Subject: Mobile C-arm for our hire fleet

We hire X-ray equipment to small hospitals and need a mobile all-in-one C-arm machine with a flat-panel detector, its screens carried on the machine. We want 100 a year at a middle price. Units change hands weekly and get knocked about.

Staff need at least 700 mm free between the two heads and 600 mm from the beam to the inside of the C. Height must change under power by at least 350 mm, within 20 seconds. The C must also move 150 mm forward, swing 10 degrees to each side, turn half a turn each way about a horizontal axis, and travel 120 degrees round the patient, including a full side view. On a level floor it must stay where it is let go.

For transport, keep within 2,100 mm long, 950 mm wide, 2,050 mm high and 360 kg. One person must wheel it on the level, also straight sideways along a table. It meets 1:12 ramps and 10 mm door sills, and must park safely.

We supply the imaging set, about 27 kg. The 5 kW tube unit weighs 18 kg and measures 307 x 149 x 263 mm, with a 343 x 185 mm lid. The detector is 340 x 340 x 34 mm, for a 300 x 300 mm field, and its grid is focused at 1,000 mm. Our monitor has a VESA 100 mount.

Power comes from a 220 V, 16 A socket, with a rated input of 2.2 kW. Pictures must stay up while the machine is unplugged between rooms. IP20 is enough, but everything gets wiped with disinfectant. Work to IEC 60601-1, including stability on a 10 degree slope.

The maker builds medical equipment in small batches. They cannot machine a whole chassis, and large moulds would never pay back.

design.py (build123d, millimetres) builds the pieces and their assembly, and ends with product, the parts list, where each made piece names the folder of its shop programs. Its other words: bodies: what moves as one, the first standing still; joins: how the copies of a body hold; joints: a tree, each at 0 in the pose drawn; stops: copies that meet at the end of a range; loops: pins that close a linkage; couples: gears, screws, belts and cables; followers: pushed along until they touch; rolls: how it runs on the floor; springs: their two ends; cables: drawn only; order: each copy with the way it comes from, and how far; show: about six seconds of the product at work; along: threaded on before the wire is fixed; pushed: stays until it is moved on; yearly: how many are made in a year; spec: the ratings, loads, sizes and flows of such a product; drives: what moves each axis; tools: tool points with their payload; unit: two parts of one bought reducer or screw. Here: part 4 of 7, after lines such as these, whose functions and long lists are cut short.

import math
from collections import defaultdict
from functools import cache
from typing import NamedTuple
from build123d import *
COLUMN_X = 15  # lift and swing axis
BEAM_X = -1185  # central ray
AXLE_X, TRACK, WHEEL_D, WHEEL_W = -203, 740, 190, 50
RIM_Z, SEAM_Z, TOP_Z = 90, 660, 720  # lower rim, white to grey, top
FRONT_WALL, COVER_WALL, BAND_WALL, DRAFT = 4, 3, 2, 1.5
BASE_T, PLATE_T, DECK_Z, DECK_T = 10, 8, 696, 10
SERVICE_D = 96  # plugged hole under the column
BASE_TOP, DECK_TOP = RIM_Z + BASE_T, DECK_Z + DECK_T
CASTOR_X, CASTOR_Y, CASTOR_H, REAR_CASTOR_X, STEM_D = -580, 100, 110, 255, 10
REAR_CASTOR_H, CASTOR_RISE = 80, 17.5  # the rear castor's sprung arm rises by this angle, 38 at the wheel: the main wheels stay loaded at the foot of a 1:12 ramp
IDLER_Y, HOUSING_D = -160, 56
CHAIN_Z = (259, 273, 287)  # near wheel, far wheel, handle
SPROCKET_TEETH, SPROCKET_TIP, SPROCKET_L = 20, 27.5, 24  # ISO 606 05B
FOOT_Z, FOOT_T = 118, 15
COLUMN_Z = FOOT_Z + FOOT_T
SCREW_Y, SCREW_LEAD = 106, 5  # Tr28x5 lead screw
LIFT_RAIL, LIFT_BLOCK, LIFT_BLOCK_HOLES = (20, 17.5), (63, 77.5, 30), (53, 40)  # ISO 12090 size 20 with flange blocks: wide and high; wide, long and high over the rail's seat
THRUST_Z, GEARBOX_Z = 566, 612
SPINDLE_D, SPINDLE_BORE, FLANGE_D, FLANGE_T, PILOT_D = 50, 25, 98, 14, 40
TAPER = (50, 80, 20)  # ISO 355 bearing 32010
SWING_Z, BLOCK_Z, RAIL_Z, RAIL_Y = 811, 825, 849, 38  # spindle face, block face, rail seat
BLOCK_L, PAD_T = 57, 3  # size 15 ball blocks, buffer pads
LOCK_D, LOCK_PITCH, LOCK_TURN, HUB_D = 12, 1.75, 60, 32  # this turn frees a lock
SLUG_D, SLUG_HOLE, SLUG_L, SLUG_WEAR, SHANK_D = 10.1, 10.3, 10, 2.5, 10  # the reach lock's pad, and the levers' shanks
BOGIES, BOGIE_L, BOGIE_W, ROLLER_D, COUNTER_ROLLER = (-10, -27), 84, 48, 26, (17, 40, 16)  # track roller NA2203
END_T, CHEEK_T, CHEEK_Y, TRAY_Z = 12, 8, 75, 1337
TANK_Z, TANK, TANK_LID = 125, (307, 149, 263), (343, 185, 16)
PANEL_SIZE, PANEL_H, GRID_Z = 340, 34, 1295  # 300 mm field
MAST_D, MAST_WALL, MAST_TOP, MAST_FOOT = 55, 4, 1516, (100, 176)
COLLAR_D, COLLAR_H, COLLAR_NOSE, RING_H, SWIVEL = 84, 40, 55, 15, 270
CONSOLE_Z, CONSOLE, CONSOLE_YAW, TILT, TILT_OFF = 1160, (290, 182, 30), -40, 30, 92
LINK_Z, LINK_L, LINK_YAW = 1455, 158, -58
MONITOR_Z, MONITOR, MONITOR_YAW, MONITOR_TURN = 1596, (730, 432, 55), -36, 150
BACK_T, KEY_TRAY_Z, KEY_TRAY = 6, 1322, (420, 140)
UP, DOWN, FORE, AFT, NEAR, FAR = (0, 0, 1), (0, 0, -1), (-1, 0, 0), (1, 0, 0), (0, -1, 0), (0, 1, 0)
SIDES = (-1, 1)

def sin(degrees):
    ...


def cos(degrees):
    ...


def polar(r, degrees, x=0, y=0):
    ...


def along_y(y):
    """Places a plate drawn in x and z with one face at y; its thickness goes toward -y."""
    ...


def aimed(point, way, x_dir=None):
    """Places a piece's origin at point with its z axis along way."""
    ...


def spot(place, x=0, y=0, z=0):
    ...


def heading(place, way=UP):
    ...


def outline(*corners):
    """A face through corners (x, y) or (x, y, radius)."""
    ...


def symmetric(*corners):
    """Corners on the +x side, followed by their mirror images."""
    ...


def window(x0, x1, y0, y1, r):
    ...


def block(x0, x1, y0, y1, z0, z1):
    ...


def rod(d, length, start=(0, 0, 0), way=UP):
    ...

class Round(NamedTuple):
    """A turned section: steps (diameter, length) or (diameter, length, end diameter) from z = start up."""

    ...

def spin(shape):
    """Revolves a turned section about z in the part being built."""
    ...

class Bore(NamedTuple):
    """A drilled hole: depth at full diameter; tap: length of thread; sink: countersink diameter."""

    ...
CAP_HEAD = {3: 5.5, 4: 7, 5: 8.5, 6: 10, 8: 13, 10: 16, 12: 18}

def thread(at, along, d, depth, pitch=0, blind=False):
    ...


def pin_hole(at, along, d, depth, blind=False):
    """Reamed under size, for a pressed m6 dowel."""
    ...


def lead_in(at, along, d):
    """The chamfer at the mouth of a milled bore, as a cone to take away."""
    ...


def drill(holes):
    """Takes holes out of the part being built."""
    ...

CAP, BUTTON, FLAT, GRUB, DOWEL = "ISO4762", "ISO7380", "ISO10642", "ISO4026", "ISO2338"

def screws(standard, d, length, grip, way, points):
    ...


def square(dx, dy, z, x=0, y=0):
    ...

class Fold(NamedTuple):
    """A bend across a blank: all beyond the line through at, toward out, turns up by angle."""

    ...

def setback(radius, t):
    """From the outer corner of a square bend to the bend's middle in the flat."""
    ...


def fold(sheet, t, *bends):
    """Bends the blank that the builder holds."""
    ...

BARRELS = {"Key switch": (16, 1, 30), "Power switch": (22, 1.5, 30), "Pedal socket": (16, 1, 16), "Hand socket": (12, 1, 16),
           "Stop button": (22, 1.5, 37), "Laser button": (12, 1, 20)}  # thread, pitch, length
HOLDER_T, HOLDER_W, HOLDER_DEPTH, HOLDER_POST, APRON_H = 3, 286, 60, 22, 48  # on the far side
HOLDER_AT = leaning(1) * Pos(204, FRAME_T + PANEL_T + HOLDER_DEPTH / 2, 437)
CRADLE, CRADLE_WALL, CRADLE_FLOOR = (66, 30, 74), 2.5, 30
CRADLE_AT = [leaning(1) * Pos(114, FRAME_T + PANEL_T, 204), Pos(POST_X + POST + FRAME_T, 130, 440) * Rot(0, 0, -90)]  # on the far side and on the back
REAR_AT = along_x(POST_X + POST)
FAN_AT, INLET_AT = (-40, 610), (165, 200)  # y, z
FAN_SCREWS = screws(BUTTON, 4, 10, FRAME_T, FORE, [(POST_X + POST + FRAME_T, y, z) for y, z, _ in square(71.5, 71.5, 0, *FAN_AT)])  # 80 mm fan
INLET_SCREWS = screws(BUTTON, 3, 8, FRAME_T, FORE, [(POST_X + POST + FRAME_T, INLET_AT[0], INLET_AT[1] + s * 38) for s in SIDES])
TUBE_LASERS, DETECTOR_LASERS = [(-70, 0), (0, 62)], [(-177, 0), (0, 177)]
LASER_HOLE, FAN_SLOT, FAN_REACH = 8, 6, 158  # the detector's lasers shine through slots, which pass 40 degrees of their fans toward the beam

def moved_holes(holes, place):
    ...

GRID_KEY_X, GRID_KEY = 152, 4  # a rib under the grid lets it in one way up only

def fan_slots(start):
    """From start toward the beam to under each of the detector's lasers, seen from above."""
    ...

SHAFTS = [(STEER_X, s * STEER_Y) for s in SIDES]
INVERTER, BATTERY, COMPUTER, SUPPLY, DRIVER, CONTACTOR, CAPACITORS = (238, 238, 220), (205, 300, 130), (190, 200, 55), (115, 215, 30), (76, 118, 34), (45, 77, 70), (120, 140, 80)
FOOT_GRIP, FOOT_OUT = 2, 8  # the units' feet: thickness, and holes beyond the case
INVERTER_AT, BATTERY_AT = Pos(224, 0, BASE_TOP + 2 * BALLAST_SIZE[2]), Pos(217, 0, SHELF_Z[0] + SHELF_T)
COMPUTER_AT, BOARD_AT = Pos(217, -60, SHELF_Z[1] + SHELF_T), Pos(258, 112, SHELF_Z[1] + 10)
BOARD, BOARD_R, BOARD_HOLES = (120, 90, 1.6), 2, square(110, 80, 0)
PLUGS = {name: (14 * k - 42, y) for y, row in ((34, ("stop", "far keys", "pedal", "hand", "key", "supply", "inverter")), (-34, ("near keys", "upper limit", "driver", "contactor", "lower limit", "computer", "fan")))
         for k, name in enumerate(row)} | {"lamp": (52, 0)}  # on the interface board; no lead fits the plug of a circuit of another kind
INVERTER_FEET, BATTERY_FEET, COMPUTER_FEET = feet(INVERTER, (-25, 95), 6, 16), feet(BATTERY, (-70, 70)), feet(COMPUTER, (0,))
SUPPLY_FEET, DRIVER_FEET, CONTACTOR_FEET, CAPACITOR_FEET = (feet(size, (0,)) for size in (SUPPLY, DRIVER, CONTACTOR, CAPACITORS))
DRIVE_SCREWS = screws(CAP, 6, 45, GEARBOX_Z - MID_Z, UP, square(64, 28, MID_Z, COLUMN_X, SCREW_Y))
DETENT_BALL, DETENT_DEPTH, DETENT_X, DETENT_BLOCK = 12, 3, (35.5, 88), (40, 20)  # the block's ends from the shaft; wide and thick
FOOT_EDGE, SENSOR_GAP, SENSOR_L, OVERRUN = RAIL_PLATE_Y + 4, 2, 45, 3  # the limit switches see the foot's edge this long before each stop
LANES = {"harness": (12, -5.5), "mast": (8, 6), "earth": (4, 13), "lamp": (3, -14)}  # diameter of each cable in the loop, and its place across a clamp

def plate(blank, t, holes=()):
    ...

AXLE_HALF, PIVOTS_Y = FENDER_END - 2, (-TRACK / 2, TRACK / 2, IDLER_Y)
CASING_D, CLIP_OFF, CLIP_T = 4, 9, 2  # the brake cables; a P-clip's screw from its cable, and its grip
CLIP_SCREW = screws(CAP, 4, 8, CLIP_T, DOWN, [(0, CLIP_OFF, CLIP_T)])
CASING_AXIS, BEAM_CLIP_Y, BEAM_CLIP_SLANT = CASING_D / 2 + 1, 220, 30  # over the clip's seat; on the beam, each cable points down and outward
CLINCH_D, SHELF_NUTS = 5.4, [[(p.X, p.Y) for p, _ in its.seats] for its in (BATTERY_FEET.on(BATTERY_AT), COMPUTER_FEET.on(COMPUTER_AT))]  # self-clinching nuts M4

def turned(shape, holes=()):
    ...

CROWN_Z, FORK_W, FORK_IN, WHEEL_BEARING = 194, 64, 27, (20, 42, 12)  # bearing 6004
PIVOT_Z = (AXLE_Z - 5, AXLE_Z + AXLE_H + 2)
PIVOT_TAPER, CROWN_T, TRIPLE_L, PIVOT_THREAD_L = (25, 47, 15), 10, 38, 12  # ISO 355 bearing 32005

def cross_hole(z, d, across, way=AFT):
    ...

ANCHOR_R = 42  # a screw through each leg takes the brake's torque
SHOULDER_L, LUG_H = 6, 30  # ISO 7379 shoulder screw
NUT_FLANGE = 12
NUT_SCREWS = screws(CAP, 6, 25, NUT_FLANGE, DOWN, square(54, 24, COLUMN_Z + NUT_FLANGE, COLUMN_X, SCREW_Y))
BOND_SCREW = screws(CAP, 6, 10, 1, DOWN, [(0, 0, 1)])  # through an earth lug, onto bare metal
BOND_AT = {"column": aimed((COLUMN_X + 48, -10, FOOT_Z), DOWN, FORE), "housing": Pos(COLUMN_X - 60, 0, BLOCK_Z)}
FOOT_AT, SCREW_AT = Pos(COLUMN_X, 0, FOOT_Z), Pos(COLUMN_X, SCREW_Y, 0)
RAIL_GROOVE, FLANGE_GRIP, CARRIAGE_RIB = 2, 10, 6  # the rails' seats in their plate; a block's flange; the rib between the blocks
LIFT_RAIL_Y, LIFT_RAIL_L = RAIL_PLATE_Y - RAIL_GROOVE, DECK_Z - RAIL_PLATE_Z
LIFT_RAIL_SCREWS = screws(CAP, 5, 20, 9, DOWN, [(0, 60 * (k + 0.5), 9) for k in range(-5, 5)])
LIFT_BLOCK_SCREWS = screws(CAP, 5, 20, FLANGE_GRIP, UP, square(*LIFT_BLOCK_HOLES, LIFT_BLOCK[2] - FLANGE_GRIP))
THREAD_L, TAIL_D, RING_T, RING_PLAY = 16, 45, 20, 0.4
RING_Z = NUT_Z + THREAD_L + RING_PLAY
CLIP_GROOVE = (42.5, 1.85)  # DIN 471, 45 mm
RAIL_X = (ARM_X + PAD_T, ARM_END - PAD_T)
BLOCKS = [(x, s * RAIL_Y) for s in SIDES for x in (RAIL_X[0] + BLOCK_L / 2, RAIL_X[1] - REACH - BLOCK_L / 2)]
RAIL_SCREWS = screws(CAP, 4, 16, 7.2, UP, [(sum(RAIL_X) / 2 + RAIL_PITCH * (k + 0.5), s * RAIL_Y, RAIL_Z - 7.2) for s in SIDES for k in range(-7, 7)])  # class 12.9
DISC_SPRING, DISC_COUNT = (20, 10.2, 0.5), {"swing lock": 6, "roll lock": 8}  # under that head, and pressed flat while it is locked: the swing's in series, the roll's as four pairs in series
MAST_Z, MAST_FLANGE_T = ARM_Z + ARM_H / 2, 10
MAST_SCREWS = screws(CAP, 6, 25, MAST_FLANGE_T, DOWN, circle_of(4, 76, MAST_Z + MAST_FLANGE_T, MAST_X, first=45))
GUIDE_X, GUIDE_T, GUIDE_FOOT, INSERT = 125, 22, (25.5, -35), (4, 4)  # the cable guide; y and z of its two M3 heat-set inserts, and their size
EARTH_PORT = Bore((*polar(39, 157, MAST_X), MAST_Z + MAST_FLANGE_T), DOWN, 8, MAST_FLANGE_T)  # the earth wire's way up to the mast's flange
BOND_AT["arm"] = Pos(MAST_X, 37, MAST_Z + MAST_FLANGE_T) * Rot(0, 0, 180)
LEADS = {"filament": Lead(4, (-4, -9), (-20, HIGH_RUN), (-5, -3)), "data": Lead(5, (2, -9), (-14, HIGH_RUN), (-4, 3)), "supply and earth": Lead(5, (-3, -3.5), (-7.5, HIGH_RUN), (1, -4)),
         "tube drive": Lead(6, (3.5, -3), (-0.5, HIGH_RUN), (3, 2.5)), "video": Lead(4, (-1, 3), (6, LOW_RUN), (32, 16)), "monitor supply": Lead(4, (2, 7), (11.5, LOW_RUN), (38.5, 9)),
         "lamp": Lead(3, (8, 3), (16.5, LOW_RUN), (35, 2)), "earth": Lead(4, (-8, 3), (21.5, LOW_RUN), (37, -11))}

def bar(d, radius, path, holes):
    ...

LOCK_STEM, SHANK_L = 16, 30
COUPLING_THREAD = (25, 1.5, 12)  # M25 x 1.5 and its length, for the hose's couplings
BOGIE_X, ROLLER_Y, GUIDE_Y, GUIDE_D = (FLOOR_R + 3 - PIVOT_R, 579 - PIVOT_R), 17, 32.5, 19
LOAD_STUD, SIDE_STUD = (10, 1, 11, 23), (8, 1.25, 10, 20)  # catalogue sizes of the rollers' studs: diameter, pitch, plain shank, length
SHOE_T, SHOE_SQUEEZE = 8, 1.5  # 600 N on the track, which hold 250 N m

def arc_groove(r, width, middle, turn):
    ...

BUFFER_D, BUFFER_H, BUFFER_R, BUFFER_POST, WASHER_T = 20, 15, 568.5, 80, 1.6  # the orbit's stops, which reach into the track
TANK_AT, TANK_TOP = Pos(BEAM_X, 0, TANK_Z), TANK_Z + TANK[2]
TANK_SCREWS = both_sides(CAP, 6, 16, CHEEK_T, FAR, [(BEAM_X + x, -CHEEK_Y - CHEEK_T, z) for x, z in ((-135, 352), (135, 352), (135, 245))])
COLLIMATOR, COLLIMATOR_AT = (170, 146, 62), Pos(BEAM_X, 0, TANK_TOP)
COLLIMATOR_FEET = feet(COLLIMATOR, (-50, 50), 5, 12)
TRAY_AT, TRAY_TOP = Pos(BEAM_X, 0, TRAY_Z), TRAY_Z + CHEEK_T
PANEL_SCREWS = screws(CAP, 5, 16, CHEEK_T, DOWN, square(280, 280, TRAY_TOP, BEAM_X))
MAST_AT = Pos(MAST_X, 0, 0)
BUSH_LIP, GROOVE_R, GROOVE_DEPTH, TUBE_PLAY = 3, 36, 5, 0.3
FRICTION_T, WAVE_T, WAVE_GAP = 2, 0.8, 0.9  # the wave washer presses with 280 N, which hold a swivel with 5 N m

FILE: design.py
CONSOLE_AT = MAST_AT * Rot(0, 0, CONSOLE_YAW) * Pos(0, 0, CONSOLE_Z)
LINK_AT = MAST_AT * Rot(0, 0, LINK_YAW) * Pos(0, 0, LINK_Z + COLLAR_H / 2)
STUB_AT = LINK_AT * Pos(0, -LINK_L, 0)
MONITOR_PIVOT = STUB_AT * Rot(0, 0, MONITOR_YAW - LINK_YAW) * Pos(0, 0, COLLAR_H + BUSH_LIP)
SCREEN_AT = MONITOR_PIVOT * Pos(0, 0, -MONITOR_PIVOT.position.Z)  # the monitor's frame, with heights from the floor
CONSOLE_CABLE_Z = 1235
MAST_FOOT_T, MAST_FOOT_R, MAST_FOOT_HOLE = 2, 7, MAST_D + 0.6
MAST_HOLES = [Bore((MAST_D / 2, 0, CONSOLE_CABLE_Z), FORE, 12, MAST_WALL + 1)]
MAST_FLANGE_AT = MAST_AT * Pos(0, 0, MAST_Z)
MAST_FLANGE_HOLES = [*MAST_SCREWS.clear(MAST_FLANGE_AT), *BOND_SCREW.on(BOND_AT["arm"]).tapped(MAST_FLANGE_AT, MAST_FLANGE_T), *moved_holes([EARTH_PORT], MAST_FLANGE_AT)]
MAST_TUBE = Round([(MAST_D, MAST_TOP - MAST_Z - 4)], [(MAST_D - 2 * MAST_WALL, MAST_TOP - MAST_Z - 4)], MAST_Z + 4, 0.3)
STUB_L = 2 * COLLAR_H + BUSH_LIP + RING_H + 6
STUB_TUBE = Round([(MAST_D, STUB_L)], [(MAST_D - 2 * MAST_WALL, STUB_L)], -COLLAR_H / 2, 0.3)
MAST_RING = Round([(COLLAR_D, RING_H)], [(MAST_D + TUBE_PLAY, RING_H)], edge=1)
RING_PINS, RING_GRUBS = (SWIVEL - MONITOR_TURN) / 2, (135, 225)
RING_HOLES = [*[thread((*polar(COLLAR_D / 2, a), RING_H / 2), (*polar(-1, a), 0), 8, (COLLAR_D - MAST_D) / 2 + 1) for a in RING_GRUBS], *[pin_hole((*polar(GROOVE_R, s * RING_PINS), RING_H), DOWN, 6, RING_H) for s in SIDES]]
SWIVEL_SEAT, STUB_SEAT = 60, MAST_D + TUBE_PLAY
SWIVEL_BUSH = Round([(70, BUSH_LIP), (SWIVEL_SEAT + 0.08, COLLAR_H - 1)], [(MAST_D + TUBE_PLAY, COLLAR_H + BUSH_LIP - 1)], -COLLAR_H / 2 - BUSH_LIP)
LINK_SEATS = [(0, SWIVEL_SEAT), (-LINK_L, STUB_SEAT)]  # y, diameter
SWIVEL_GROOVE = (GROOVE_R, 6.1, 90, SWIVEL)
TILT_SCREWS = screws(CAP, 6, 20, 8, FAR, [(0, -COLLAR_NOSE - 8, s * 11) for s in SIDES])
BACK_SCREWS = screws(BUTTON, 6, 16, BACK_T, FAR, [(x * 20, -COLLAR_NOSE - BACK_T, s * 11) for x in SIDES for s in SIDES])
BACK_DOWELS = screws(DOWEL, 5, 16, 16 - BACK_T, FAR, [(s * 20, -COLLAR_NOSE, 0) for s in SIDES])
COLLAR_HOLES = TILT_SCREWS.tapped() + BACK_SCREWS.tapped() + BACK_DOWELS.pressed()
LINK_HOLES = [thread((s * COLLAR_D / 2, -LINK_L, 0), (-s, 0, 0), 8, (COLLAR_D - MAST_D) / 2 + 1) for s in SIDES]


def make_mast():
    return turned(MAST_TUBE, MAST_HOLES)


@cache
def mast_flange_blank():
    with BuildSketch() as blank:
        Circle(46)
        Circle(MAST_D / 2 + 0.15, mode=Mode.SUBTRACT)
    return blank.face()


def make_mast_flange():
    return plate(mast_flange_blank(), MAST_FLANGE_T, MAST_FLANGE_HOLES)


def make_mast_foot():
    """A spun cup over the mast's flange."""
    d, h = MAST_FOOT
    with BuildPart() as foot:
        add(rod(d, h))
        fillet(foot.faces().sort_by(Axis.Z)[-1].edges(), MAST_FOOT_R)
        offset(amount=-MAST_FOOT_T, openings=foot.faces().sort_by(Axis.Z)[0])
        add(rod(MAST_FOOT_HOLE, h), mode=Mode.SUBTRACT)
    return foot.part


def make_monitor_stub():
    return turned(STUB_TUBE)


def make_mast_ring():
    """Clamped on the tube under or over a swivel; the upper ones hold the friction washer and the stop pins"""
    return turned(MAST_RING, RING_HOLES)


@cache
def friction_blank():
    with BuildSketch() as blank:
        Circle(COLLAR_D / 2)
        Circle(MAST_D / 2 + 0.5, mode=Mode.SUBTRACT)
        with Locations(*[polar(GROOVE_R, s * RING_PINS) for s in SIDES]):
            Circle(3.15, mode=Mode.SUBTRACT)
    return blank.face()


def make_friction_washer():
    """The stop pins keep it from turning"""
    return plate(friction_blank(), FRICTION_T)


def make_swivel_bush():
    return turned(SWIVEL_BUSH)


@cache
def collar_outline():
    with BuildSketch() as plan:
        with BuildLine():
            ThreePointArc((-COLLAR_D / 2, 0), (0, COLLAR_D / 2), (COLLAR_D / 2, 0))
            FilletPolyline((COLLAR_D / 2, 0), (COLLAR_D / 2, -30), (30, -COLLAR_NOSE), (-30, -COLLAR_NOSE), (-COLLAR_D / 2, -30), (-COLLAR_D / 2, 0), radius=5)
        make_face()
    return plan.face()


@cache
def link_outline():
    with BuildSketch() as plan, Locations((0, -LINK_L / 2)):
        SlotCenterToCenter(LINK_L, COLLAR_D, rotation=90)
    return plan.face()


def link_window():
    return window(-30, 30, -LINK_L + 42, -42, 12)


def swivel(plan, holes, seats, more=()):
    with BuildPart() as body:
        extrude(plan, COLLAR_H / 2, both=True)
        Hole(SWIVEL_SEAT / 2)
        extrude(Pos(0, 0, COLLAR_H / 2) * arc_groove(*SWIVEL_GROOVE), GROOVE_DEPTH, dir=DOWN, mode=Mode.SUBTRACT)
        for opening in more:
            extrude(opening, COLLAR_H, both=True, mode=Mode.SUBTRACT)
        add([lead_in((0, y, -COLLAR_H / 2), UP, d) for y, d in seats], mode=Mode.SUBTRACT)
        drill(holes)
    return body.part


def make_swivel_collar():
    """One carries the console, one the monitor"""
    return swivel(collar_outline(), COLLAR_HOLES, LINK_SEATS[:1])


def make_monitor_link():
    return swivel(link_outline(), LINK_HOLES, LINK_SEATS, [link_window(), Pos(0, -LINK_L) * Face(Wire.make_circle(STUB_SEAT / 2))])


BACK_AT = SCREEN_AT * along_y(-COLLAR_NOSE)
VESA_BOSS = 4
MONITOR_AT = SCREEN_AT * aimed((0, -COLLAR_NOSE - BACK_T, MONITOR_Z), NEAR, AFT)
VESA_SCREWS = screws(CAP, 4, 12, BACK_T, UP, square(100, 100, -BACK_T)).on(MONITOR_AT)  # VESA 100
SIDE_GRIP_D, SIDE_GRIP_BEND, SIDE_GRIP_X, SIDE_GRIP_FORWARD, SIDE_GRIP_Z, SIDE_GRIP_H = 14, 23, (210, 364, 410), 48, 1486, 200
SIDE_GRIP_PATH = [(x, y, s * SIDE_GRIP_H / 2) for s in SIDES for x, y in list(zip(SIDE_GRIP_X, (0, 0, -SIDE_GRIP_FORWARD)))[::-s]]
SIDE_GRIP_AT = [SCREEN_AT * Pos(0, SIDE_GRIP_D / 2 - COLLAR_NOSE, SIDE_GRIP_Z) * Rot(0, turn, 0) for turn in (0, 180)]
SIDE_GRIP_SCREWS = screws(CAP, 5, 20, SIDE_GRIP_D, NEAR, [(x, SIDE_GRIP_D / 2, s * SIDE_GRIP_H / 2) for s in SIDES for x in (225, 285)])
SIDE_GRIP_HOLES = SIDE_GRIP_SCREWS.clear()
BACK_R = 1.5 * BACK_T
BACK_BEND = Fold((0, KEY_TRAY_Z + setback(BACK_R, BACK_T)), (0, -1), 90, BACK_R)
BACK_HOLES = [*BACK_SCREWS.on(MONITOR_PIVOT).clear(BACK_AT), *BACK_DOWELS.on(MONITOR_PIVOT).located(BACK_AT, BACK_T), *VESA_SCREWS.clear(BACK_AT),
              *SIDE_GRIP_SCREWS.on(*SIDE_GRIP_AT).tapped(BACK_AT, BACK_T)]


def make_monitor_handle():
    return bar(SIDE_GRIP_D, SIDE_GRIP_BEND, SIDE_GRIP_PATH, SIDE_GRIP_HOLES)


@cache
def back_blank():
    tray, low = BACK_BEND.at[1] - 24, MONITOR_Z - MONITOR[1] / 2 - 4
    with BuildSketch() as blank:
        add(outline(*symmetric((KEY_TRAY[0] / 2, tray - KEY_TRAY[1], 15), (KEY_TRAY[0] / 2, tray, 15), (36, tray, 6), (36, low, 6), (300, low, 8), (300, 1610, 20), (70, MONITOR_Z + 70, 20))))
        with Locations(*[(s * 190, SIDE_GRIP_Z) for s in SIDES]):
            RectangleRounded(160, 140, 20, mode=Mode.SUBTRACT)
    return blank.face()


def make_monitor_back():
    """Carries the monitor and its handles, and bends forward under it as the keyboard tray."""
    with BuildPart() as back:
        extrude(back_blank(), BACK_T)
        fold(back, BACK_T, BACK_BEND)
        drill(BACK_HOLES)
    return back.part


KEY_SIZE = {3: 2.5, 4: 3, 5: 4, 6: 5, 8: 6, 10: 8, 12: 10}
BUTTON_HEAD = {3: (5.7, 1.65), 4: (7.6, 2.2), 5: (9.5, 2.75), 6: (10.5, 3.3)}


def hex_socket(across, top, depth):
    with BuildSketch(Plane.XY.offset(top)) as recess:
        RegularPolygon(across / 2, 6, major_radius=False)
    extrude(recess.sketch, -depth, mode=Mode.SUBTRACT)


@cache
def screw(standard, d, length):
    shank = [(0, -length), (0.4 * d, -length), (d / 2, 0.1 * d - length)]
    if standard == CAP:
        r, top = CAP_HEAD[d] / 2, d
        head = [(d / 2, 0), (r, 0), (r, 0.9 * d), (0.9 * r, d)]
    elif standard == BUTTON:
        r, top = BUTTON_HEAD[d][0] / 2, BUTTON_HEAD[d][1]
        head = [(d / 2, 0), (r, 0), (r, 0.15 * top), (0.8 * r, 0.6 * top), (0.42 * r, top)]
    else:
        top, head = 0, [(d / 2, -0.62 * d), (1.12 * d, 0)] if standard == FLAT else [(d / 2, 0)]
    with BuildPart() as fastener:
        revolve(Plane.XZ * outline(*shank, *head, (0, top)), Axis.Z)
        hex_socket(KEY_SIZE[d] if standard == CAP else 0.6 * d - 0.1 * d * (standard == GRUB), top, 0.4 * d)
    return fastener.part


@cache
def dowel(d, length):
    return turned(Round([(d, length)], edge=0.4))


def hexagon(across, d, height):
    with BuildPart() as blank:
        with BuildSketch():
            RegularPolygon(across / 2, 6, major_radius=False)
            Circle(d / 2, mode=Mode.SUBTRACT)
        extrude(amount=height)
    return blank.part


def nut(d):
    return hexagon(*{5: (8, 5, 4.7), 8: (13, 8, 6.8), 10: (16, 10, 8.4)}[d])


def ring(outside, bore, width, start=0):
    return turned(Round([(outside, width)], [(bore, width)], start, 0))


BEARING_RIB = 27.04


def make_bearing_inner():
    return ring(BEARING_RIB, WHEEL_BEARING[0], WHEEL_BEARING[2])


def make_bearing_outer():
    _, outside, width = WHEEL_BEARING
    return turned(Round([(outside, width)], [(37, 0.3), (BEARING_RIB + 0.04, width - 0.6), (37, 0.3)], edge=0))


def make_taper_cone():
    """The inner ring with its rollers; its large face is on z = 0."""
    return turned(Round([(62, 1.5), (74, TAPER[2] - 2, 67), (60, 0.5)], [(TAPER[0], TAPER[2])], edge=0))


def make_taper_cup():
    return turned(Round([(TAPER[1], 15.5)], [(72.9, 15.5, 66.87)], 4.5, 0))


def make_pivot_cone():
    return turned(Round([(33, 1), (42.5, PIVOT_TAPER[2] - 1.5, 37.1), (32, 0.5)], [(PIVOT_TAPER[0], PIVOT_TAPER[2])], edge=0))


def make_pivot_cup():
    return turned(Round([(PIVOT_TAPER[1], 11.5)], [(41.56, 11.5, 36.96)], 3.5, 0))


SPINDLE_NUT, THRUST_NUT = (SPINDLE_D, 62, 70, 14), (20, 27, 32, 9.6)  # GUK locknuts with a nylon insert: thread, face, outside, height


def locknut(bore, face, outside, width):
    with BuildPart() as slotted:
        spin(Round([(face, 1.5), (outside, width - 1.5)], [(bore, width)], edge=0.3))
        with PolarLocations(outside / 2, 4):
            Box(4, 5, 3 * width, mode=Mode.SUBTRACT)
    return slotted.part


def make_spindle_nut():
    return locknut(*SPINDLE_NUT)


def make_thrust_nut():
    return locknut(*THRUST_NUT)


def make_circlip():
    with BuildPart() as clip:
        spin(Round([(52, 1.75)], [(CLIP_GROOVE[0], 1.75)], edge=0))
        with Locations((-24, 0)):
            Box(10, 5, 5, mode=Mode.SUBTRACT)
    return clip.part


def make_thrust_race():
    return ring(35, 21, 3)  # housing washer of a 51104


def make_thrust_balls():
    return ring(34.6, 20, 7, 3)  # its balls and shaft washer


THRUST_NUT_Z, KEY_Z = THRUST_Z + 30, GEARBOX_Z + 15
NUT_D, NUT_BORE, NUT_L, NUT_SPIGOT = 40, 28.1, 40, 8
SAFETY_L, SAFETY_GAP, DOG_W, DOG_H = 20, 2, 8, 5  # the gap closes as the nut wears
SAFETY_TOP = COLUMN_Z - NUT_SPIGOT - SAFETY_GAP


def keyway(width):
    return block(4, 9, -width / 2, width / 2, KEY_Z, KEY_Z + 32)  # DIN 6885, 5 x 5 on a 14 shaft


def make_lead_screw():
    with BuildPart() as spindle:
        spin(Round([(28, THRUST_Z - BASE_TOP - 2), (20, 42), (14, 62)], start=BASE_TOP + 2, edge=0.3))
        add(keyway(4.97), mode=Mode.SUBTRACT)  # P9
    return spindle.part


def make_lead_nut():
    with BuildPart() as flanged:
        spin(Round([(NUT_D, NUT_SPIGOT), (72, NUT_FLANGE), (NUT_D, NUT_L - NUT_SPIGOT - NUT_FLANGE)], [(NUT_BORE, NUT_L)], COLUMN_Z - NUT_SPIGOT))
        add(block(-NUT_D, NUT_D, -DOG_W / 2 - 0.05, DOG_W / 2 + 0.05, SAFETY_TOP, SAFETY_TOP + DOG_H + SAFETY_GAP + 0.5), mode=Mode.SUBTRACT)
        drill(NUT_SCREWS.clear(SCREW_AT))
    return flanged.part


def make_safety_nut():
    """Runs unloaded under the lead nut, led by two dogs; it catches the column if that nut's thread wears through."""
    with BuildPart() as follower:
        spin(Round([(NUT_D, SAFETY_L + DOG_H)], [(NUT_BORE, SAFETY_L + DOG_H)], SAFETY_TOP - SAFETY_L))
        add([block(-NUT_D, NUT_D, *sorted((s * DOG_W / 2, s * NUT_D)), SAFETY_TOP, COLUMN_Z) for s in SIDES], mode=Mode.SUBTRACT)
    return follower.part


def make_key():
    with BuildPart() as key:
        add(keyway(5))
    return key.part


class Port(NamedTuple):
    """A keyed socket on a bought unit: the middle of its floor, the way out, and its cable's diameter."""

    at: tuple
    out: tuple
    d: float

    def lead(self, length):
        return Vector(self.at), Vector(self.at) + Vector(self.out) * length


def port_on(place, x, y, z, d):
    return Port(spot(place, x, y, z), heading(place, DOWN), d)


def with_ports(solid, place, ports):
    with BuildPart() as piece:
        add(solid)
        for port in ports.values():
            at, r = place.inverse() * aimed(port.at, port.out), port.d / 2
            add([at * ring(2 * r + 6, 2 * r + 2, 4.5, -1), at * block(-1, 1, r + 0.3, r + 2, -1, 3.5)])
    return piece.part


GEARBOX_H, MOTOR_Y, MOTOR_END = 63, 30, 215
MOTOR_PORTS = {"driver": Port((COLUMN_X + MOTOR_END, SCREW_Y + MOTOR_Y, 650), AFT, 8)}
GEARBOX_HOLES = DRIVE_SCREWS.tapped(SCREW_AT)


def make_gear_motor():
    """Worm gear, brushless motor and brake."""
    middle = GEARBOX_Z + GEARBOX_H / 2
    with BuildPart() as motor:
        extrude(Pos(0, 0, GEARBOX_Z) * window(-42, 42, -40, 54, 8), GEARBOX_H)
        for d, x0, x1 in ((58, 40, 52), (72, 52, 178), (64, 178, MOTOR_END)):
            add(rod(d, x1 - x0, (x0, MOTOR_Y, middle), AFT))
        add([rod(25.1, GEARBOX_H, (0, 0, GEARBOX_Z)), rod(44.2, 20.2, (0, 0, middle - 10.1))], mode=Mode.SUBTRACT)
        drill(GEARBOX_HOLES)
    return with_ports(motor.part, SCREW_AT, MOTOR_PORTS)


def make_gear_output():
    with BuildPart() as hollow:
        spin(Round([(25, GEARBOX_H / 2 - 10), (44, 20), (25, GEARBOX_H / 2 - 10)], [(14.03, GEARBOX_H)], GEARBOX_Z, 0.3))
        add(block(4, 9.3, -2.5, 2.5, GEARBOX_Z, GEARBOX_Z + GEARBOX_H), mode=Mode.SUBTRACT)
    return hollow.part


def buffer(d, height, stud):
    """A rubber cylinder on z = 0 with an M6 stud under it."""
    return turned(Round([(6, stud), (d, height)], start=-stud, edge=0.4))


def make_foot_buffer():
    return buffer(20, FOOT_Z - BASE_TOP, 8)


def make_cover_rest():
    return buffer(20, TOP_Z - COVER_WALL - DECK_TOP, 8)


def make_track_buffer():
    return buffer(BUFFER_D, BUFFER_H, 10)


def make_buffer_post():
    with BuildPart() as spacer:
        add(hexagon(17, 6, BUFFER_POST))
        add(rod(6, BUFFER_POST - 2, (0, 0, -10)))
    return spacer.part


def make_washer_m6():
    return ring(12, 6.4, WASHER_T)


def make_brake_shoe():
    return buffer(20, SHOE_T, 8)


def make_limit_switch():
    return turned(Round([(12, SENSOR_L)]))


def make_laser():
    return turned(Round([(12, 30)]))


LASER_L, LASER_TOP = 55, TRAY_TOP + 7


def make_detector_laser():
    return turned(Round([(12, LASER_L)]))


def make_rail():
    with BuildPart() as rail:
        with BuildSketch(Plane.YZ):
            add(outline(*symmetric((7.5, -12.5, 1), (7.5, -10), (6, -8.5), (6, -6.5), (7.5, -5), (7.5, 0))))
        extrude(amount=(RAIL_X[1] - RAIL_X[0]) / 2, both=True)
        drill(RAIL_SCREWS.near().clear(RAIL_AT[0], sunk=5.3))
    return rail.part


RAIL_AT = [Pos(sum(RAIL_X) / 2, s * RAIL_Y, RAIL_Z) for s in SIDES]
BLOCK_AT = [Pos(x, y, RAIL_Z) for x, y in BLOCKS]
BLOCK_HOLES = [thread(at, UP, 4, 6) for at in square(26, 26, BLOCK_Z - RAIL_Z)]


def make_ball_block():
    with BuildPart() as carriage:
        with BuildSketch(Plane.YZ):
            add(window(-17, 17, BLOCK_Z - RAIL_Z, -4.5, 1))
            add(outline(*symmetric((7.53, -12.55), (7.53, -9.98), (6.03, -8.48), (6.03, -6.52), (7.53, -5.02), (7.53, 0))), mode=Mode.SUBTRACT)
        extrude(amount=BLOCK_L / 2, both=True)
        drill(BLOCK_HOLES)
    return carriage.part


def make_lift_rail():
    (w, h), waist = LIFT_RAIL, LIFT_RAIL[0] / 2 - 2
    with BuildPart() as rail:
        with BuildSketch(Plane.XZ):
            add(outline(*symmetric((w / 2, 0), (w / 2, 7), (waist, 9), (waist, 11.5), (w / 2, 13.5), (w / 2, h, 1))))
        extrude(amount=LIFT_RAIL_L / 2, both=True)
        drill(LIFT_RAIL_SCREWS.clear(sunk=h - LIFT_RAIL_SCREWS.grip))
    return rail.part


def make_lift_block():
    (w, length, top), (rail, h) = LIFT_BLOCK, (size + 0.06 for size in LIFT_RAIL)
    with BuildPart() as carriage:
        with BuildSketch(Plane.XZ):
            add(outline(*symmetric((21.5, 4.6), (21.5, top - FLANGE_GRIP), (w / 2, top - FLANGE_GRIP), (w / 2, top, 0.5))))
            add(outline(*symmetric((rail / 2, 0), (rail / 2, 7.02), (rail / 2 - 2, 9.02), (rail / 2 - 2, 11.48), (rail / 2, 13.48), (rail / 2, h))), mode=Mode.SUBTRACT)
        extrude(amount=length / 2, both=True)
        drill(LIFT_BLOCK_SCREWS.clear())
    return carriage.part


def make_load_roller():
    """Stud-type track roller of size KR26."""
    with BuildPart() as roller:
        spin(Round([LOAD_STUD[::3], (17, 0.6), (ROLLER_D, 12)], start=-LOAD_STUD[3], edge=0.3))
        hex_socket(4, 12.6, 4)
    return roller.part


def make_side_roller():
    """Stud-type track roller of size KR19."""
    with BuildPart() as roller:
        spin(Round([SIDE_STUD[::3], (14, 0.6), (GUIDE_D, 11)], start=-SIDE_STUD[3], edge=0.3))
        hex_socket(4, 11.6, 4)
    return roller.part


def make_counter_roller():
    bore, outside, width = COUNTER_ROLLER
    return turned(Round([(22, 0.1), (outside, width - 0.2), (22, 0.1)], [(bore, width)], edge=0))


REACH_LEVER_L, REACH_LEVER_Z = 65, SLUG_L + LOCK_STEM + 6


def make_reach_lever():
    """100 N on it press the pad with 2.7 kN, which hold 650 N. It meets its pin only on opening, and has 1.3 of travel to tighten.
    Pulled out, its handle goes back on the serration in another place, which takes up the pad's wear."""
    with BuildPart() as lever:
        spin(Round([(LOCK_D, LOCK_STEM), (19, 6), (25, 20, 22)], start=SLUG_L, edge=0.8))
        side = outline((0, REACH_LEVER_Z), (30, REACH_LEVER_Z, 20), (REACH_LEVER_L, REACH_LEVER_Z + 14, 3), (REACH_LEVER_L, REACH_LEVER_Z + 23, 3), (0, REACH_LEVER_Z + 16))
        extrude(Plane.XZ * side, SHANK_D / 2, both=True)
    return lever.part


def make_detent_ball():
    with BuildPart() as ball:
        Sphere(DETENT_BALL / 2)
    return ball.part


def make_casing_clip():
    with BuildPart() as clip:
        with BuildSketch(Plane.YZ):
            add(window(0, CLIP_OFF + 5, 0, CLIP_T, 0))
            with Locations((0, CASING_AXIS)):
                Circle(CASING_AXIS - 0.05)
                Circle(CASING_D / 2, mode=Mode.SUBTRACT)
        extrude(amount=5, both=True)
        fillet(clip.edges().filter_by(Axis.Z).group_by(Axis.Y)[-1], 4.5)
        drill(CLIP_SCREW.clear())
    return clip.part


def sprocket(length, rows):
    with BuildPart() as wheel:
        spin(Round([(30, 2), (36, length - 4), (30, 2)], edge=0.3))
        tooth = [(22.9, -5.5), (SPROCKET_TIP, -1.6), (SPROCKET_TIP, 1.6), (22.9, 5.5)]
        for z in rows:
            extrude(Pos(0, 0, z - 1.4) * outline(*[polar(r, a + 360 * k / SPROCKET_TEETH) for k in range(SPROCKET_TEETH) for r, a in tooth]), 2.8)
        Hole(10)
        drill([cross_hole(SPROCKET_L / 2, 5, 36)])
    return wheel.part


def make_sprocket():
    return sprocket(SPROCKET_L, [CHAIN_Z[0] - PIVOT_Z[1]])


def make_triple_sprocket():
    return sprocket(TRIPLE_L, [z - PIVOT_Z[1] for z in CHAIN_Z])


IDLER = (AXLE_X, IDLER_Y)
CHAIN_TO = [(AXLE_X, PIVOTS_Y[0]), (AXLE_X, PIVOTS_Y[1]), SHAFTS[0]]
CHAIN_AT = [aimed((*IDLER, z), UP, Vector(*to) - Vector(*IDLER)) for to, z in zip(CHAIN_TO, CHAIN_Z)]


def chain(to):
    """A turnbuckle in each run sets its tension and the wheel's heading."""
    span = math.dist(IDLER, to)
    with BuildPart() as loop:
        for outer, inner, half, mode in ((59, 44, 4, Mode.ADD), (2 * SPROCKET_TIP + 0.06, 40, 1.5, Mode.SUBTRACT)):
            with BuildSketch(), Locations((span / 2, 0)):
                SlotCenterToCenter(span, outer)
                SlotCenterToCenter(span, inner, mode=Mode.SUBTRACT)
            extrude(amount=half, both=True, mode=mode)
        add([rod(12, 50, (span / 2 - 25 - s * 25, s * 25.75, 0), AFT) for s in SIDES])  # in the middle of their runs at half of the steering's range
    return loop.part


def make_near_chain():
    return chain(CHAIN_TO[0])


def make_far_chain():
    return chain(CHAIN_TO[1])


def make_handle_chain():
    return chain(CHAIN_TO[2])


def make_main_wheel():
    with BuildPart() as wheel:
        add(rod(WHEEL_D, WHEEL_W, (0, 0, -WHEEL_W / 2)))
        fillet(wheel.edges().filter_by(GeomType.CIRCLE), 6)
        add([rod(150, 8, (0, 0, s * WHEEL_W / 2), (0, 0, -s)) for s in SIDES] + [rod(42.08, WHEEL_W, (0, 0, -WHEEL_W / 2))], mode=Mode.SUBTRACT)
    return wheel.part


def make_wheel_hub():
    """The wheel's bearing sleeve and the back plates of its drum brake, each with an anchor eye."""
    half, boss = FORK_IN - 0.25, 6.75
    with BuildPart() as hub:
        spin(Round([(30, boss), (110, 2.9), (42, 2 * (half - boss - 2.9)), (110, 2.9), (30, boss)], [(20, 2 * half)], -half, 0.3))
        add([rod(18, boss, (0, ANCHOR_R, s * half), (0, 0, -s)) for s in SIDES])
        add([rod(8.4, 8.5, (0, ANCHOR_R, s * half), (0, 0, -s)) for s in SIDES], mode=Mode.SUBTRACT)
    return hub.part


class Castor(NamedTuple):
    height: float
    wheel: float
    trail: float
    pedal: float = 0


FRONT_CASTOR, REAR_CASTOR = Castor(CASTOR_H, 100, 32), Castor(REAR_CASTOR_H, 72, 28, 54)


def castor_stem(c):
    with BuildPart() as stem:
        spin(Round([(14, 4), (10, 18), (22, 6), (STEM_D, 10)], start=c.height - 28, edge=0.3))
    return stem.part


def castor_body(c):
    r = c.wheel / 2
    with BuildPart() as body:
        with BuildSketch(Plane.XZ):
            with Locations((-c.trail, r)):
                Circle(r - 5)
            add(outline((-c.trail, r), (16, r), (16, c.height - 6.1, 4), (-c.trail, c.height - 9, 4)))
            add(outline((-c.trail - r - 5, r - 22, 2), (-c.trail, r - 24), (-c.trail + r + 5, r - 22, 2), (-c.trail, r + 20)))  # cable pushers
            if c.pedal:
                add(outline((-c.trail, r + 12), (-c.trail, r + 28), (-c.trail - c.pedal, r + 24, 2), (-c.trail - c.pedal, r + 17, 2)))
        extrude(amount=10, both=True)
        add([rod(14.1, 4.2, (0, 0, c.height - 28.1)), rod(10.06, 30, (0, 0, c.height - 28)), rod(12.06, 30, (-c.trail, -15, r), FAR)], mode=Mode.SUBTRACT)
    return body.part

def castor_wheels(c):
    with BuildPart() as pair:
        for s in SIDES:
            with BuildSketch(Plane.XZ):
                add(outline(*[(r, s * z, *k) for r, z, *k in [(0, 10.2), (c.wheel / 2, 10.2, 3), (c.wheel / 2, 30, 4), (c.wheel / 2 - 9, 31), (c.wheel / 4, 35, 40), (0, 35)]]))
            revolve(axis=Axis.Z)
        Cylinder(6, 22)
    return pair.part


def make_front_castor_stem():
    return castor_stem(FRONT_CASTOR)


def make_front_castor_body():
    return castor_body(FRONT_CASTOR)


def make_front_castor_wheels():
    return castor_wheels(FRONT_CASTOR)


def make_rear_castor_stem():
    return castor_stem(REAR_CASTOR)


def make_rear_castor_body():
    return castor_body(REAR_CASTOR)


def make_rear_castor_wheels():
    return castor_wheels(REAR_CASTOR)


def make_handle_washer():
    return ring(27.5, 20.5, 0.5)


def make_swivel_washer():
    return ring(64.5, MAST_D + 1, WAVE_T)


def make_disc_spring():
    return ring(*DISC_SPRING)


def make_standoff():
    return ring(4.2, 3, 10)


def make_clinch_nut():
    return turned(Round([(CLINCH_D, 0.9), (7.9, 2)], [(4, 2.9)], -0.9, 0))


def make_insert():
    return turned(Round([INSERT], [(3, INSERT[1])], -INSERT[1], 0))


def make_earth_stud():
    return turned(Round([(5, 10)], edge=0))


def make_earth_lug():
    with BuildPart() as lug:
        extrude(window(-6, 18, -6, 6, 4), 1)
        Hole(3.05)
    return lug.part


def unit(size, its_feet, slots=0):
    """A cased unit on z = 0, with a foot along each end and a row of vents on top."""
    x, y, z = size
    with BuildPart() as case:
        extrude(window(-x / 2, x / 2, -y / 2, y / 2, 2), z)
        extrude(window(-x / 2, x / 2, -y / 2 - FOOT_OUT - 6, y / 2 + FOOT_OUT + 6, 2), FOOT_GRIP)
        if slots:
            with Locations((0, 0, z)), GridLocations(0, 0.7 * y / slots, 1, slots):
                Box(0.6 * x, 4, 3, mode=Mode.SUBTRACT)
        drill(its_feet.clear())
    return case.part


INVERTER_PORTS = {name: Port((x, s * INVERTER[1] / 2, z), (0, s, 0), d) for name, x, s, z, d in
                  (("harness", 252, 1, 330, 12), ("board", 294, 1, 340, 4), ("mains", 200, -1, 178, 8), ("capacitors", 150, -1, 325, 8), ("computer", 285, -1, 330, 7))}
BATTERY_PORTS = {name: Port((x, s * BATTERY[1] / 2, z), (0, s, 0), d) for name, x, s, z, d in
                 (("mains", 276, 1, 420, 7), ("out", 237, 1, 500, 6), ("switch", 265, 1, 500, 3), ("computer", 245, -1, 500, 4))}
COMPUTER_PORTS = {name: Port((x, COMPUTER_AT.position.Y + s * COMPUTER[1] / 2, z), (0, s, 0), d) for name, x, s, z, d in
                  (("mast", 185, 1, 594, 8), ("board", spot(BOARD_AT, *PLUGS["computer"]).X, 1, 585, 4), ("inverter", 285, -1, 575, 7), ("battery", 245, -1, 575, 4))}
COMPUTER_PORTS["supply"] = Port((COMPUTER_AT.position.X - COMPUTER[0] / 2, -138, 595), FORE, 7)


def make_inverter():
    return with_ports(unit(INVERTER, INVERTER_FEET, 12), INVERTER_AT, INVERTER_PORTS)


def make_battery_unit():
    return with_ports(unit(BATTERY, BATTERY_FEET, 4), BATTERY_AT, BATTERY_PORTS)


def make_computer():
    return with_ports(unit(COMPUTER, COMPUTER_FEET, 10), COMPUTER_AT, COMPUTER_PORTS)


def make_lift_supply():
    return unit(SUPPLY, SUPPLY_FEET, 8)


def make_logic_supply():
    return unit(SUPPLY, SUPPLY_FEET, 6)


def make_lift_driver():
    return unit(DRIVER, DRIVER_FEET, 6)


def make_contactor():
    return unit(CONTACTOR, CONTACTOR_FEET)


def make_capacitor_module():
    return unit(CAPACITORS, CAPACITOR_FEET)


def make_interface_board():
    with BuildPart() as board:
        with BuildSketch():
            RectangleRounded(*BOARD[:2], BOARD_R)
            with Locations(*BOARD_HOLES):
                Circle(1.6, mode=Mode.SUBTRACT)
        extrude(amount=BOARD[2])
    return board.part


FAN_PLACE, INLET_PLACE = REAR_AT * Pos(*FAN_AT), REAR_AT * Pos(*INLET_AT)
FAN_HOLES, INLET_HOLES = FAN_SCREWS.tapped(FAN_PLACE, 25), INLET_SCREWS.tapped(INLET_PLACE, 8)


def make_fan():
    with BuildPart() as fan:
        extrude(window(-40, 40, -40, 40, 4), -25)
        Hole(38)
        add(rod(32, 22, (0, 0, -24)))
        add([Rot(0, 0, a) * block(0, 39, -3, 3, -24, -20) for a in (0, 90, 180, 270)])
        drill(FAN_HOLES)
    return fan.part


def make_mains_inlet():
    with BuildPart() as inlet:
        extrude(window(-16, 16, -30, 30, 2), 4)
        extrude(window(-20, 20, -44, 44, 3), -8)
        extrude(window(-19, 19, -32, 32, 3), -55)
        extrude(Pos(0, -12, 4) * window(-12, 12, -15, 15, 3), -16, mode=Mode.SUBTRACT)
        add(block(-9, 9, 8, 26, 4, 7))
        drill(INLET_HOLES)
    return inlet.part


PANEL_NUT_H, SOCKET_H = 4, 9


def panel_part(name, *head):
    """A switch or socket whose head stands on the panel at z = 0, with its threaded barrel behind."""
    d, _, length = BARRELS[name]
    return turned(Round([(d, length), *head], start=-length, edge=0.3))


def make_key_switch():
    return panel_part("Key switch", (22, 4), (12, 4))


def make_pedal_socket():
    return panel_part("Pedal socket", (21, 3), (15, SOCKET_H - 3))


def make_hand_socket():
    return panel_part("Hand socket", (17, 3), (11, SOCKET_H - 3))


def make_power_switch():
    with BuildPart() as switch:
        add(panel_part("Power switch", (24, 2)))
        extrude(window(-18, 18, -14, 14, 3), 4)
        extrude(Plane.XZ * outline((-13, 4), (13, 4), (13, 9), (0, 6), (-13, 5)), 9, both=True)
    return switch.part


def make_stop_button():
    return panel_part("Stop button", (30, 8), (18, 5), (40, 7), (40, 5, 28))


def make_laser_button():
    return panel_part("Laser button", (16, 2))


def make_panel_nut_m12():
    return hexagon(15, 12, PANEL_NUT_H)


def make_panel_nut_m16():
    return hexagon(20, 16, PANEL_NUT_H)


def make_panel_nut_m22():
    return hexagon(27, 22, PANEL_NUT_H)


def make_lift_keypad():
    with BuildPart() as pad:
        extrude(window(-17, 17, -24, 24, 12), 3)
        with Locations((0, 0, 3)), GridLocations(0, 22, 1, 2):
            Cylinder(8, 2)
    return pad.part


PEDALS, HAND_SWITCH = (272, 50, 190), (60, 22, 108)
PEDALS_AT, HAND_SWITCH_AT = HOLDER_AT * Pos(0, 1.5, HOLDER_T), CRADLE_AT[0] * Pos(0, CRADLE[1] / 2, CRADLE_FLOOR)


def make_foot_switch():
    """Two pedals, sunk between the ribs of their housing."""
    w, t, h = PEDALS
    with BuildPart() as pedals:
        extrude(Plane.XZ * window(-w / 2, w / 2, 0, h, 14), t / 2, both=True)
        fillet(pedals.faces().sort_by(Axis.Y)[-1].edges(), 5)
        for s in SIDES:
            extrude(Plane.YZ.offset(s * 66) * outline((t / 2 + 1, 40), (10, 40), (-8, h + 1), (t / 2 + 1, h + 1)), 50, both=True, mode=Mode.SUBTRACT)
    return pedals.part


def make_hand_switch():
    w, t, h = HAND_SWITCH
    with BuildPart() as grip:
        extrude(Plane.XZ * window(-w / 2, w / 2, 0, h, 8), t / 2, both=True)
        fillet(grip.edges().filter_by(Plane.XZ), 3)
        add([rod(16, 1, (s * 13, t / 2, h - 24), FAR) for s in SIDES])
    return grip.part


TANK_PORTS = {"collimator": Port((-1060, 50, TANK_TOP), UP, 5)}
TANK_SOCKET, TANK_PLUG_AT, PLUG_OUT = (23, 1, 12), Pos(-1072, 0, TANK_TOP), (25, 0, 41)  # M23 x 1 and its length, on the lid, where a hand reaches it; the plug's cable exit
TANK_HOLES = TANK_SCREWS.tapped(TANK_AT) + COLLIMATOR_FEET.on(COLLIMATOR_AT).tapped(TANK_AT)
COLLIMATOR_HOLES = [thread((x, y, COLLIMATOR[2]), DOWN, 12, 16, 1) for x, y in TUBE_LASERS]


def make_tube_tank():
    """Tube and high-voltage transformer in oil, behind ribbed walls."""
    (x, y, z), (lid_x, lid_y, lid_t) = TANK, TANK_LID
    with BuildPart() as tank:
        extrude(window(-x / 2, x / 2, -CHEEK_Y, CHEEK_Y, 6), z - lid_t)
        with Locations((0, 0, 115)), GridLocations(0, 2 * CHEEK_Y, 1, 2), Locations(*[(0, 0, 20 * k) for k in range(-5, 5)]):
            Box(x - 70, 10, 10, mode=Mode.SUBTRACT)
        extrude(Pos(0, 0, z) * window(-lid_x / 2, lid_x / 2, -lid_y / 2, lid_y / 2, 6), -lid_t)
        add(rod(62, 12, (0, 0, z)))  # beam port
        add(rod(TANK_SOCKET[0], TANK_SOCKET[2], spot(TANK_AT.inverse() * TANK_PLUG_AT)))
        drill(TANK_HOLES)
    return with_ports(tank.part, TANK_AT, TANK_PORTS)


def make_tank_plug():
    """A right-angle plug with a coupling ring."""
    d, _, length = TANK_SOCKET
    with BuildPart() as plug:
        spin(Round([(30, 18), (26, 35)], [(d, length), (0, 53 - length)], edge=0.5))
        add(rod(20, PLUG_OUT[0], (0, 0, PLUG_OUT[2]), AFT))
    return plug.part


def make_collimator():
    with BuildPart() as box:
        add(unit(COLLIMATOR, COLLIMATOR_FEET))
        add([rod(62.2, 12.5), block(-35, 35, -35, 35, COLLIMATOR[2] - 20, COLLIMATOR[2])], mode=Mode.SUBTRACT)
        drill(COLLIMATOR_HOLES)
    return box.part


PANEL_HOLES = PANEL_SCREWS.tapped(TRAY_AT)
GRID, GRID_MAGNET_H, GRID_AT = (324, 345, 5), TRAY_Z - PANEL_H - GRID_Z, Pos(BEAM_X, 0, GRID_Z)
GRID_END = 165
GRID_EDGE = GRID_END - GRID[1]
PANEL_PORTS = {name: Port((x, y, TRAY_Z), UP, d) for name, x, y, d in (("harness", -1042, 0, 7), ("front laser", -1325, 20, 3), ("side laser", BEAM_X, 140, 3), ("button", -1310, 0, 3))}


def make_flat_panel():
    """The detector, with a guide along each side for the grid."""
    low, half = GRID_Z - TRAY_Z, PANEL_SIZE / 2
    with BuildPart() as panel:
        extrude(window(-half, half, -half, half, 6), -PANEL_H)
        add(block(-half + 3, half - 3, -half + 12, half - 12, low - 2, -PANEL_H))
        add([block(-GRID[0] / 2 - 0.2, GRID[0] / 2 + 0.2, -half, half, low, low + GRID[2] + 0.3), block(-155, 155, -half, half, low - 3, -PANEL_H)], mode=Mode.SUBTRACT)
        drill(PANEL_HOLES)
    return with_ports(panel.part, TRAY_AT, PANEL_PORTS)


def make_grid():
    with BuildPart() as grid:
        extrude(window(-GRID[0] / 2, GRID[0] / 2, GRID_EDGE, GRID_END, 6), GRID[2])
        add(block(GRID_KEY_X - GRID_KEY / 2, GRID_KEY_X + GRID_KEY / 2, GRID_EDGE, GRID_END, -GRID_KEY, 0))
    return grid.part


GRID_GRIP, GRID_LIP, TONGUE, BARB = (120, 36), (8, 1.3), (30, 28, 1.6), (4.4, 0.9)  # wide and long; long and thick; wide, long and thick; long and high


def make_grid_handle():
    """Clasps the grid's edge. Its tongue snaps behind the pan's wall, and a thumb presses it free"""
    x, out, low, top = GRID_GRIP[0] / 2, GRID_EDGE - GRID_GRIP[1], -GRID_LIP[1], GRID[2] + GRID_LIP[1]
    tip = GRID_EDGE - 4
    root = tip - TONGUE[1]
    with BuildPart() as grip:
        extrude(Pos(0, 0, low) * outline((-x, GRID_EDGE + GRID_LIP[0]), (-x, out, 12), (x, out, 12), (x, GRID_EDGE + GRID_LIP[0])), top - low, dir=UP)
        add([block(-x, x, GRID_EDGE, 0, -0.05, GRID[2] + 0.05), block(-TONGUE[0] / 2 - 1, TONGUE[0] / 2 + 1, root, tip + 1, low, top)], mode=Mode.SUBTRACT)
        for s in SIDES:
            extrude(window(*sorted((s * 22, s * (x - 6))), out + 6, out + 22, 6), top, both=True, mode=Mode.SUBTRACT)
        barb = [(tip, top - 0.4), (tip - BARB[0] + 0.8, top + BARB[1]), (tip - BARB[0], top + BARB[1]), (tip - BARB[0], top)]
        extrude(Plane.YZ * outline((root, top), (root, top - TONGUE[2]), (tip, top - TONGUE[2]), *barb), TONGUE[0] / 2, both=True)
    return grip.part


def make_grid_magnet():
    return plate(window(-20, 20, GRID_END, GRID_END + 5, 0), GRID_MAGNET_H)


def make_carbon_face():
    with BuildPart() as face:
        with BuildSketch():
            RectangleRounded(350, 332, 14)
            add(fan_slots(FAN_REACH), mode=Mode.SUBTRACT)
        extrude(amount=2)
    return face.part


def screen(size, boss, vesa, edge):
    """A display whose back is on z = boss, with its VESA bosses."""
    w, h, t = size
    with BuildPart() as display:
        extrude(Pos(0, 0, boss) * window(-w / 2, w / 2, -h / 2, h / 2, edge), t)
        fillet(display.faces().sort_by(Axis.Z)[0].edges(), edge - 1)
        extrude(Pos(0, 0, boss + t) * window(-w / 2 + 12, w / 2 - 12, -h / 2 + 12, h / 2 - 12, 0), -1, mode=Mode.SUBTRACT)
        if boss:
            add([rod(14, boss, at) for at in square(vesa, vesa, 0)])
    return display.part


LAMP = (205, 25, 30)
LAMP_AT = MONITOR_AT * Pos(0, MONITOR[1] / 2, VESA_BOSS + MONITOR[2] - 20) * Rot(-90, 0, 0)
LAMP_SCREWS = screws(CAP, 3, 25, 19, DOWN, [(s * 85, 0, 19) for s in SIDES])
MONITOR_HOLES = VESA_SCREWS.tapped(MONITOR_AT) + LAMP_SCREWS.on(LAMP_AT).tapped(MONITOR_AT)
TILT_AT = CONSOLE_AT * Pos(0, -TILT_OFF, 0)
TILT_PLATE = 25
CONSOLE_SCREEN_AT = TILT_AT * aimed((0, -TILT_PLATE, 0), NEAR, AFT)
CONSOLE_SCREWS = screws(CAP, 4, 10, 3, UP, square(75, 75, -3)).on(CONSOLE_SCREEN_AT)  # VESA 75
CONSOLE_HOLES = CONSOLE_SCREWS.tapped(CONSOLE_SCREEN_AT)


MONITOR_PORTS = {name: port_on(MONITOR_AT, x, y, VESA_BOSS, d) for name, x, y, d in (("video", 0, 150, 4), ("monitor supply", -16, 150, 4), ("console", 20, 135, 5), ("keyboard", 150, -126, 3))}
CONSOLE_PORTS = {"monitor": port_on(CONSOLE_SCREEN_AT, 70, 50, 0, 5)}


def make_monitor():
    return with_ports(with_holes(screen(MONITOR, VESA_BOSS, 100, 6), MONITOR_HOLES), MONITOR_AT, MONITOR_PORTS)


def make_console():
    return with_ports(with_holes(screen(CONSOLE, 0, 75, 8), CONSOLE_HOLES), CONSOLE_SCREEN_AT, CONSOLE_PORTS)


def with_holes(solid, holes):
    with BuildPart() as piece:
        add(solid)
        drill(holes)
    return piece.part


def make_exposure_lamp():
    with BuildPart() as lamp:
        extrude(window(-LAMP[0] / 2, LAMP[0] / 2, -LAMP[2] / 2, LAMP[2] / 2, 8), LAMP[1])
        fillet(lamp.faces().sort_by(Axis.Z)[-1].edges(), 5)
        drill(LAMP_SCREWS.clear(sunk=LAMP[1] - LAMP_SCREWS.grip))
    return lamp.part


def make_keyboard():
    with BuildPart() as keys:
        extrude(window(-205, 205, -62, 62, 10), 18)
        with Locations((0, 0, 18)), GridLocations(0, 20, 1, 5):
            Box(380, 16, 4)
    return keys.part


HEEL = TILT_OFF - COLLAR_NOSE - 8


def make_tilt_base():
    with BuildPart() as clevis:
        add(block(-30, 30, HEEL, HEEL + 8, -COLLAR_H / 2, COLLAR_H / 2))
        for s in SIDES:
            extrude(Plane.YZ.offset(s * 26) * window(-12, HEEL, -12, 12, 0), 4, both=True)
        add(rod(10, 60, (-30, 0, 0), AFT))
        drill(TILT_SCREWS.on(CONSOLE_AT).clear(TILT_AT))
    return clevis.part


def make_tilt_plate():
    """Its lugs' heels meet the base at each end of the tilt."""
    upper = (HEEL * cos(TILT) - 14 * sin(TILT), HEEL * sin(TILT) + 14 * cos(TILT))
    with BuildPart() as head:
        extrude(Plane.XZ.offset(TILT_PLATE) * window(-46, 46, -46, 46, 6), -3)
        for s in SIDES:
            extrude(Plane.YZ.offset(s * 18) * outline((3 - TILT_PLATE, -14), (HEEL, -14), (HEEL, -4), upper, (3 - TILT_PLATE, upper[1])), 4, both=True)
        add([rod(10, 60, (-30, 0, 0), AFT), block(-10, 10, -30, -20, -20, 20)], mode=Mode.SUBTRACT)
        drill(CONSOLE_SCREWS.clear(TILT_AT))
    return head.part


def make_tube_plug():
    ribs = MAST_D - 2 * MAST_WALL + 0.8
    return turned(Round([*[(ribs, 1), (ribs - 3, 3)] * 3, (MAST_D, 3)], [(ribs - 6, 12), (26, 3)], -12, 0.2))


def make_floor_plug():
    return turned(Round([(SERVICE_D + 8, 3), (SERVICE_D + 0.8, BASE_T - 2)], [(0, 3), (SERVICE_D - 6, BASE_T - 2)], -3))


def make_cable_adjuster():
    """Its lock nut bears on z = 0."""
    return turned(Round([(9, 8), (6, 3), (11, 3), (6, 12)], [(4.2, 26)], -14, 0.3))


def make_shoulder_screw():
    with BuildPart() as pivot_pin:
        spin(Round([(6, 11), (7.96, SHOULDER_L), (13, 5.5)], start=-11 - SHOULDER_L, edge=0.2))
        hex_socket(4, 5.5, 3)
    return pivot_pin.part


def grommet(hole, bore, length, lip):
    return turned(Round([(hole + 0.4, length), (hole + 2 * lip + 2, lip)], [(bore, length + lip)], -length))


def make_earth_grommet():
    return grommet(EARTH_PORT.d, 5, 25, 1)


def make_mast_grommet():
    return grommet(12, 7, MAST_WALL + 1, 2)


COUPLING_OUT, SPINDLE_END = 66, RING_Z + RING_T + 9
BUNG_LANES = {"harness": (0, -5.5), "mast": (0, 6), "earth": LEADS["earth"].spindle, "lamp": LEADS["lamp"].spindle}  # x and y from the swing axis


def make_hose_coupling():
    """A bulkhead socket with the hose's plug and bend guard in it."""
    d, _, length = COUPLING_THREAD
    return turned(Round([(d, length), (30, 6), (26, 20), (32, 22), (20, COUPLING_OUT - 48, 15)], start=-length))


def make_cable_bung():
    """Grips the four cables in the swing spindle's tail, so that they twist over the column's length. Their sheaths end in it."""
    with BuildPart() as bung:
        spin(Round([(SPINDLE_BORE + 1.4, 8), (32, 3)], start=-8, edge=1))
        add([rod(LANES[name][0], 20, (x, -y, -10)) for name, (x, y) in BUNG_LANES.items()], mode=Mode.SUBTRACT)
    return bung.part


def make_spindle_grommet():
    return grommet(SPINDLE_BORE, 19, 8, 2)


def make_swing_grommet():
    return grommet(PILOT_D, 33, 9, 2)


# ================================================================ where each copy stands, on which body, and in what order it goes in
PLACES, BODIES, JOINS, STANDARD, STOP_PINS = defaultdict(list), defaultdict(list), [], {}, {}
SCREW_NAMES = {CAP: "Cap screw", BUTTON: "Button screw", FLAT: "Countersunk screw", GRUB: "Set screw"}


def put(name, body, *places, way=UP, travel=80, join=(), **how):
    """Steps that bring one copy to each place. way: where it comes from, or a function of its place; join: a kind, and the copies that it is joined to."""
    steps = []
    for place in places:
        PLACES[name].append(place)
        copy = f"{name}-{len(PLACES[name])}"
        BODIES[body].append(copy)
        JOINS.extend([copy, other, join[0]] for other in join[1:])
        straight = {"from": [round(v, 6) for v in (way(place) if callable(way) else way)], "travel": travel}
        steps.append({"put": [copy], **({} if how.keys() & {"path", "in_place"} else straight), **how})
    return steps


def against(place):
    return -heading(place)


def last(name):
    return f"{name}-{len(PLACES[name])}"
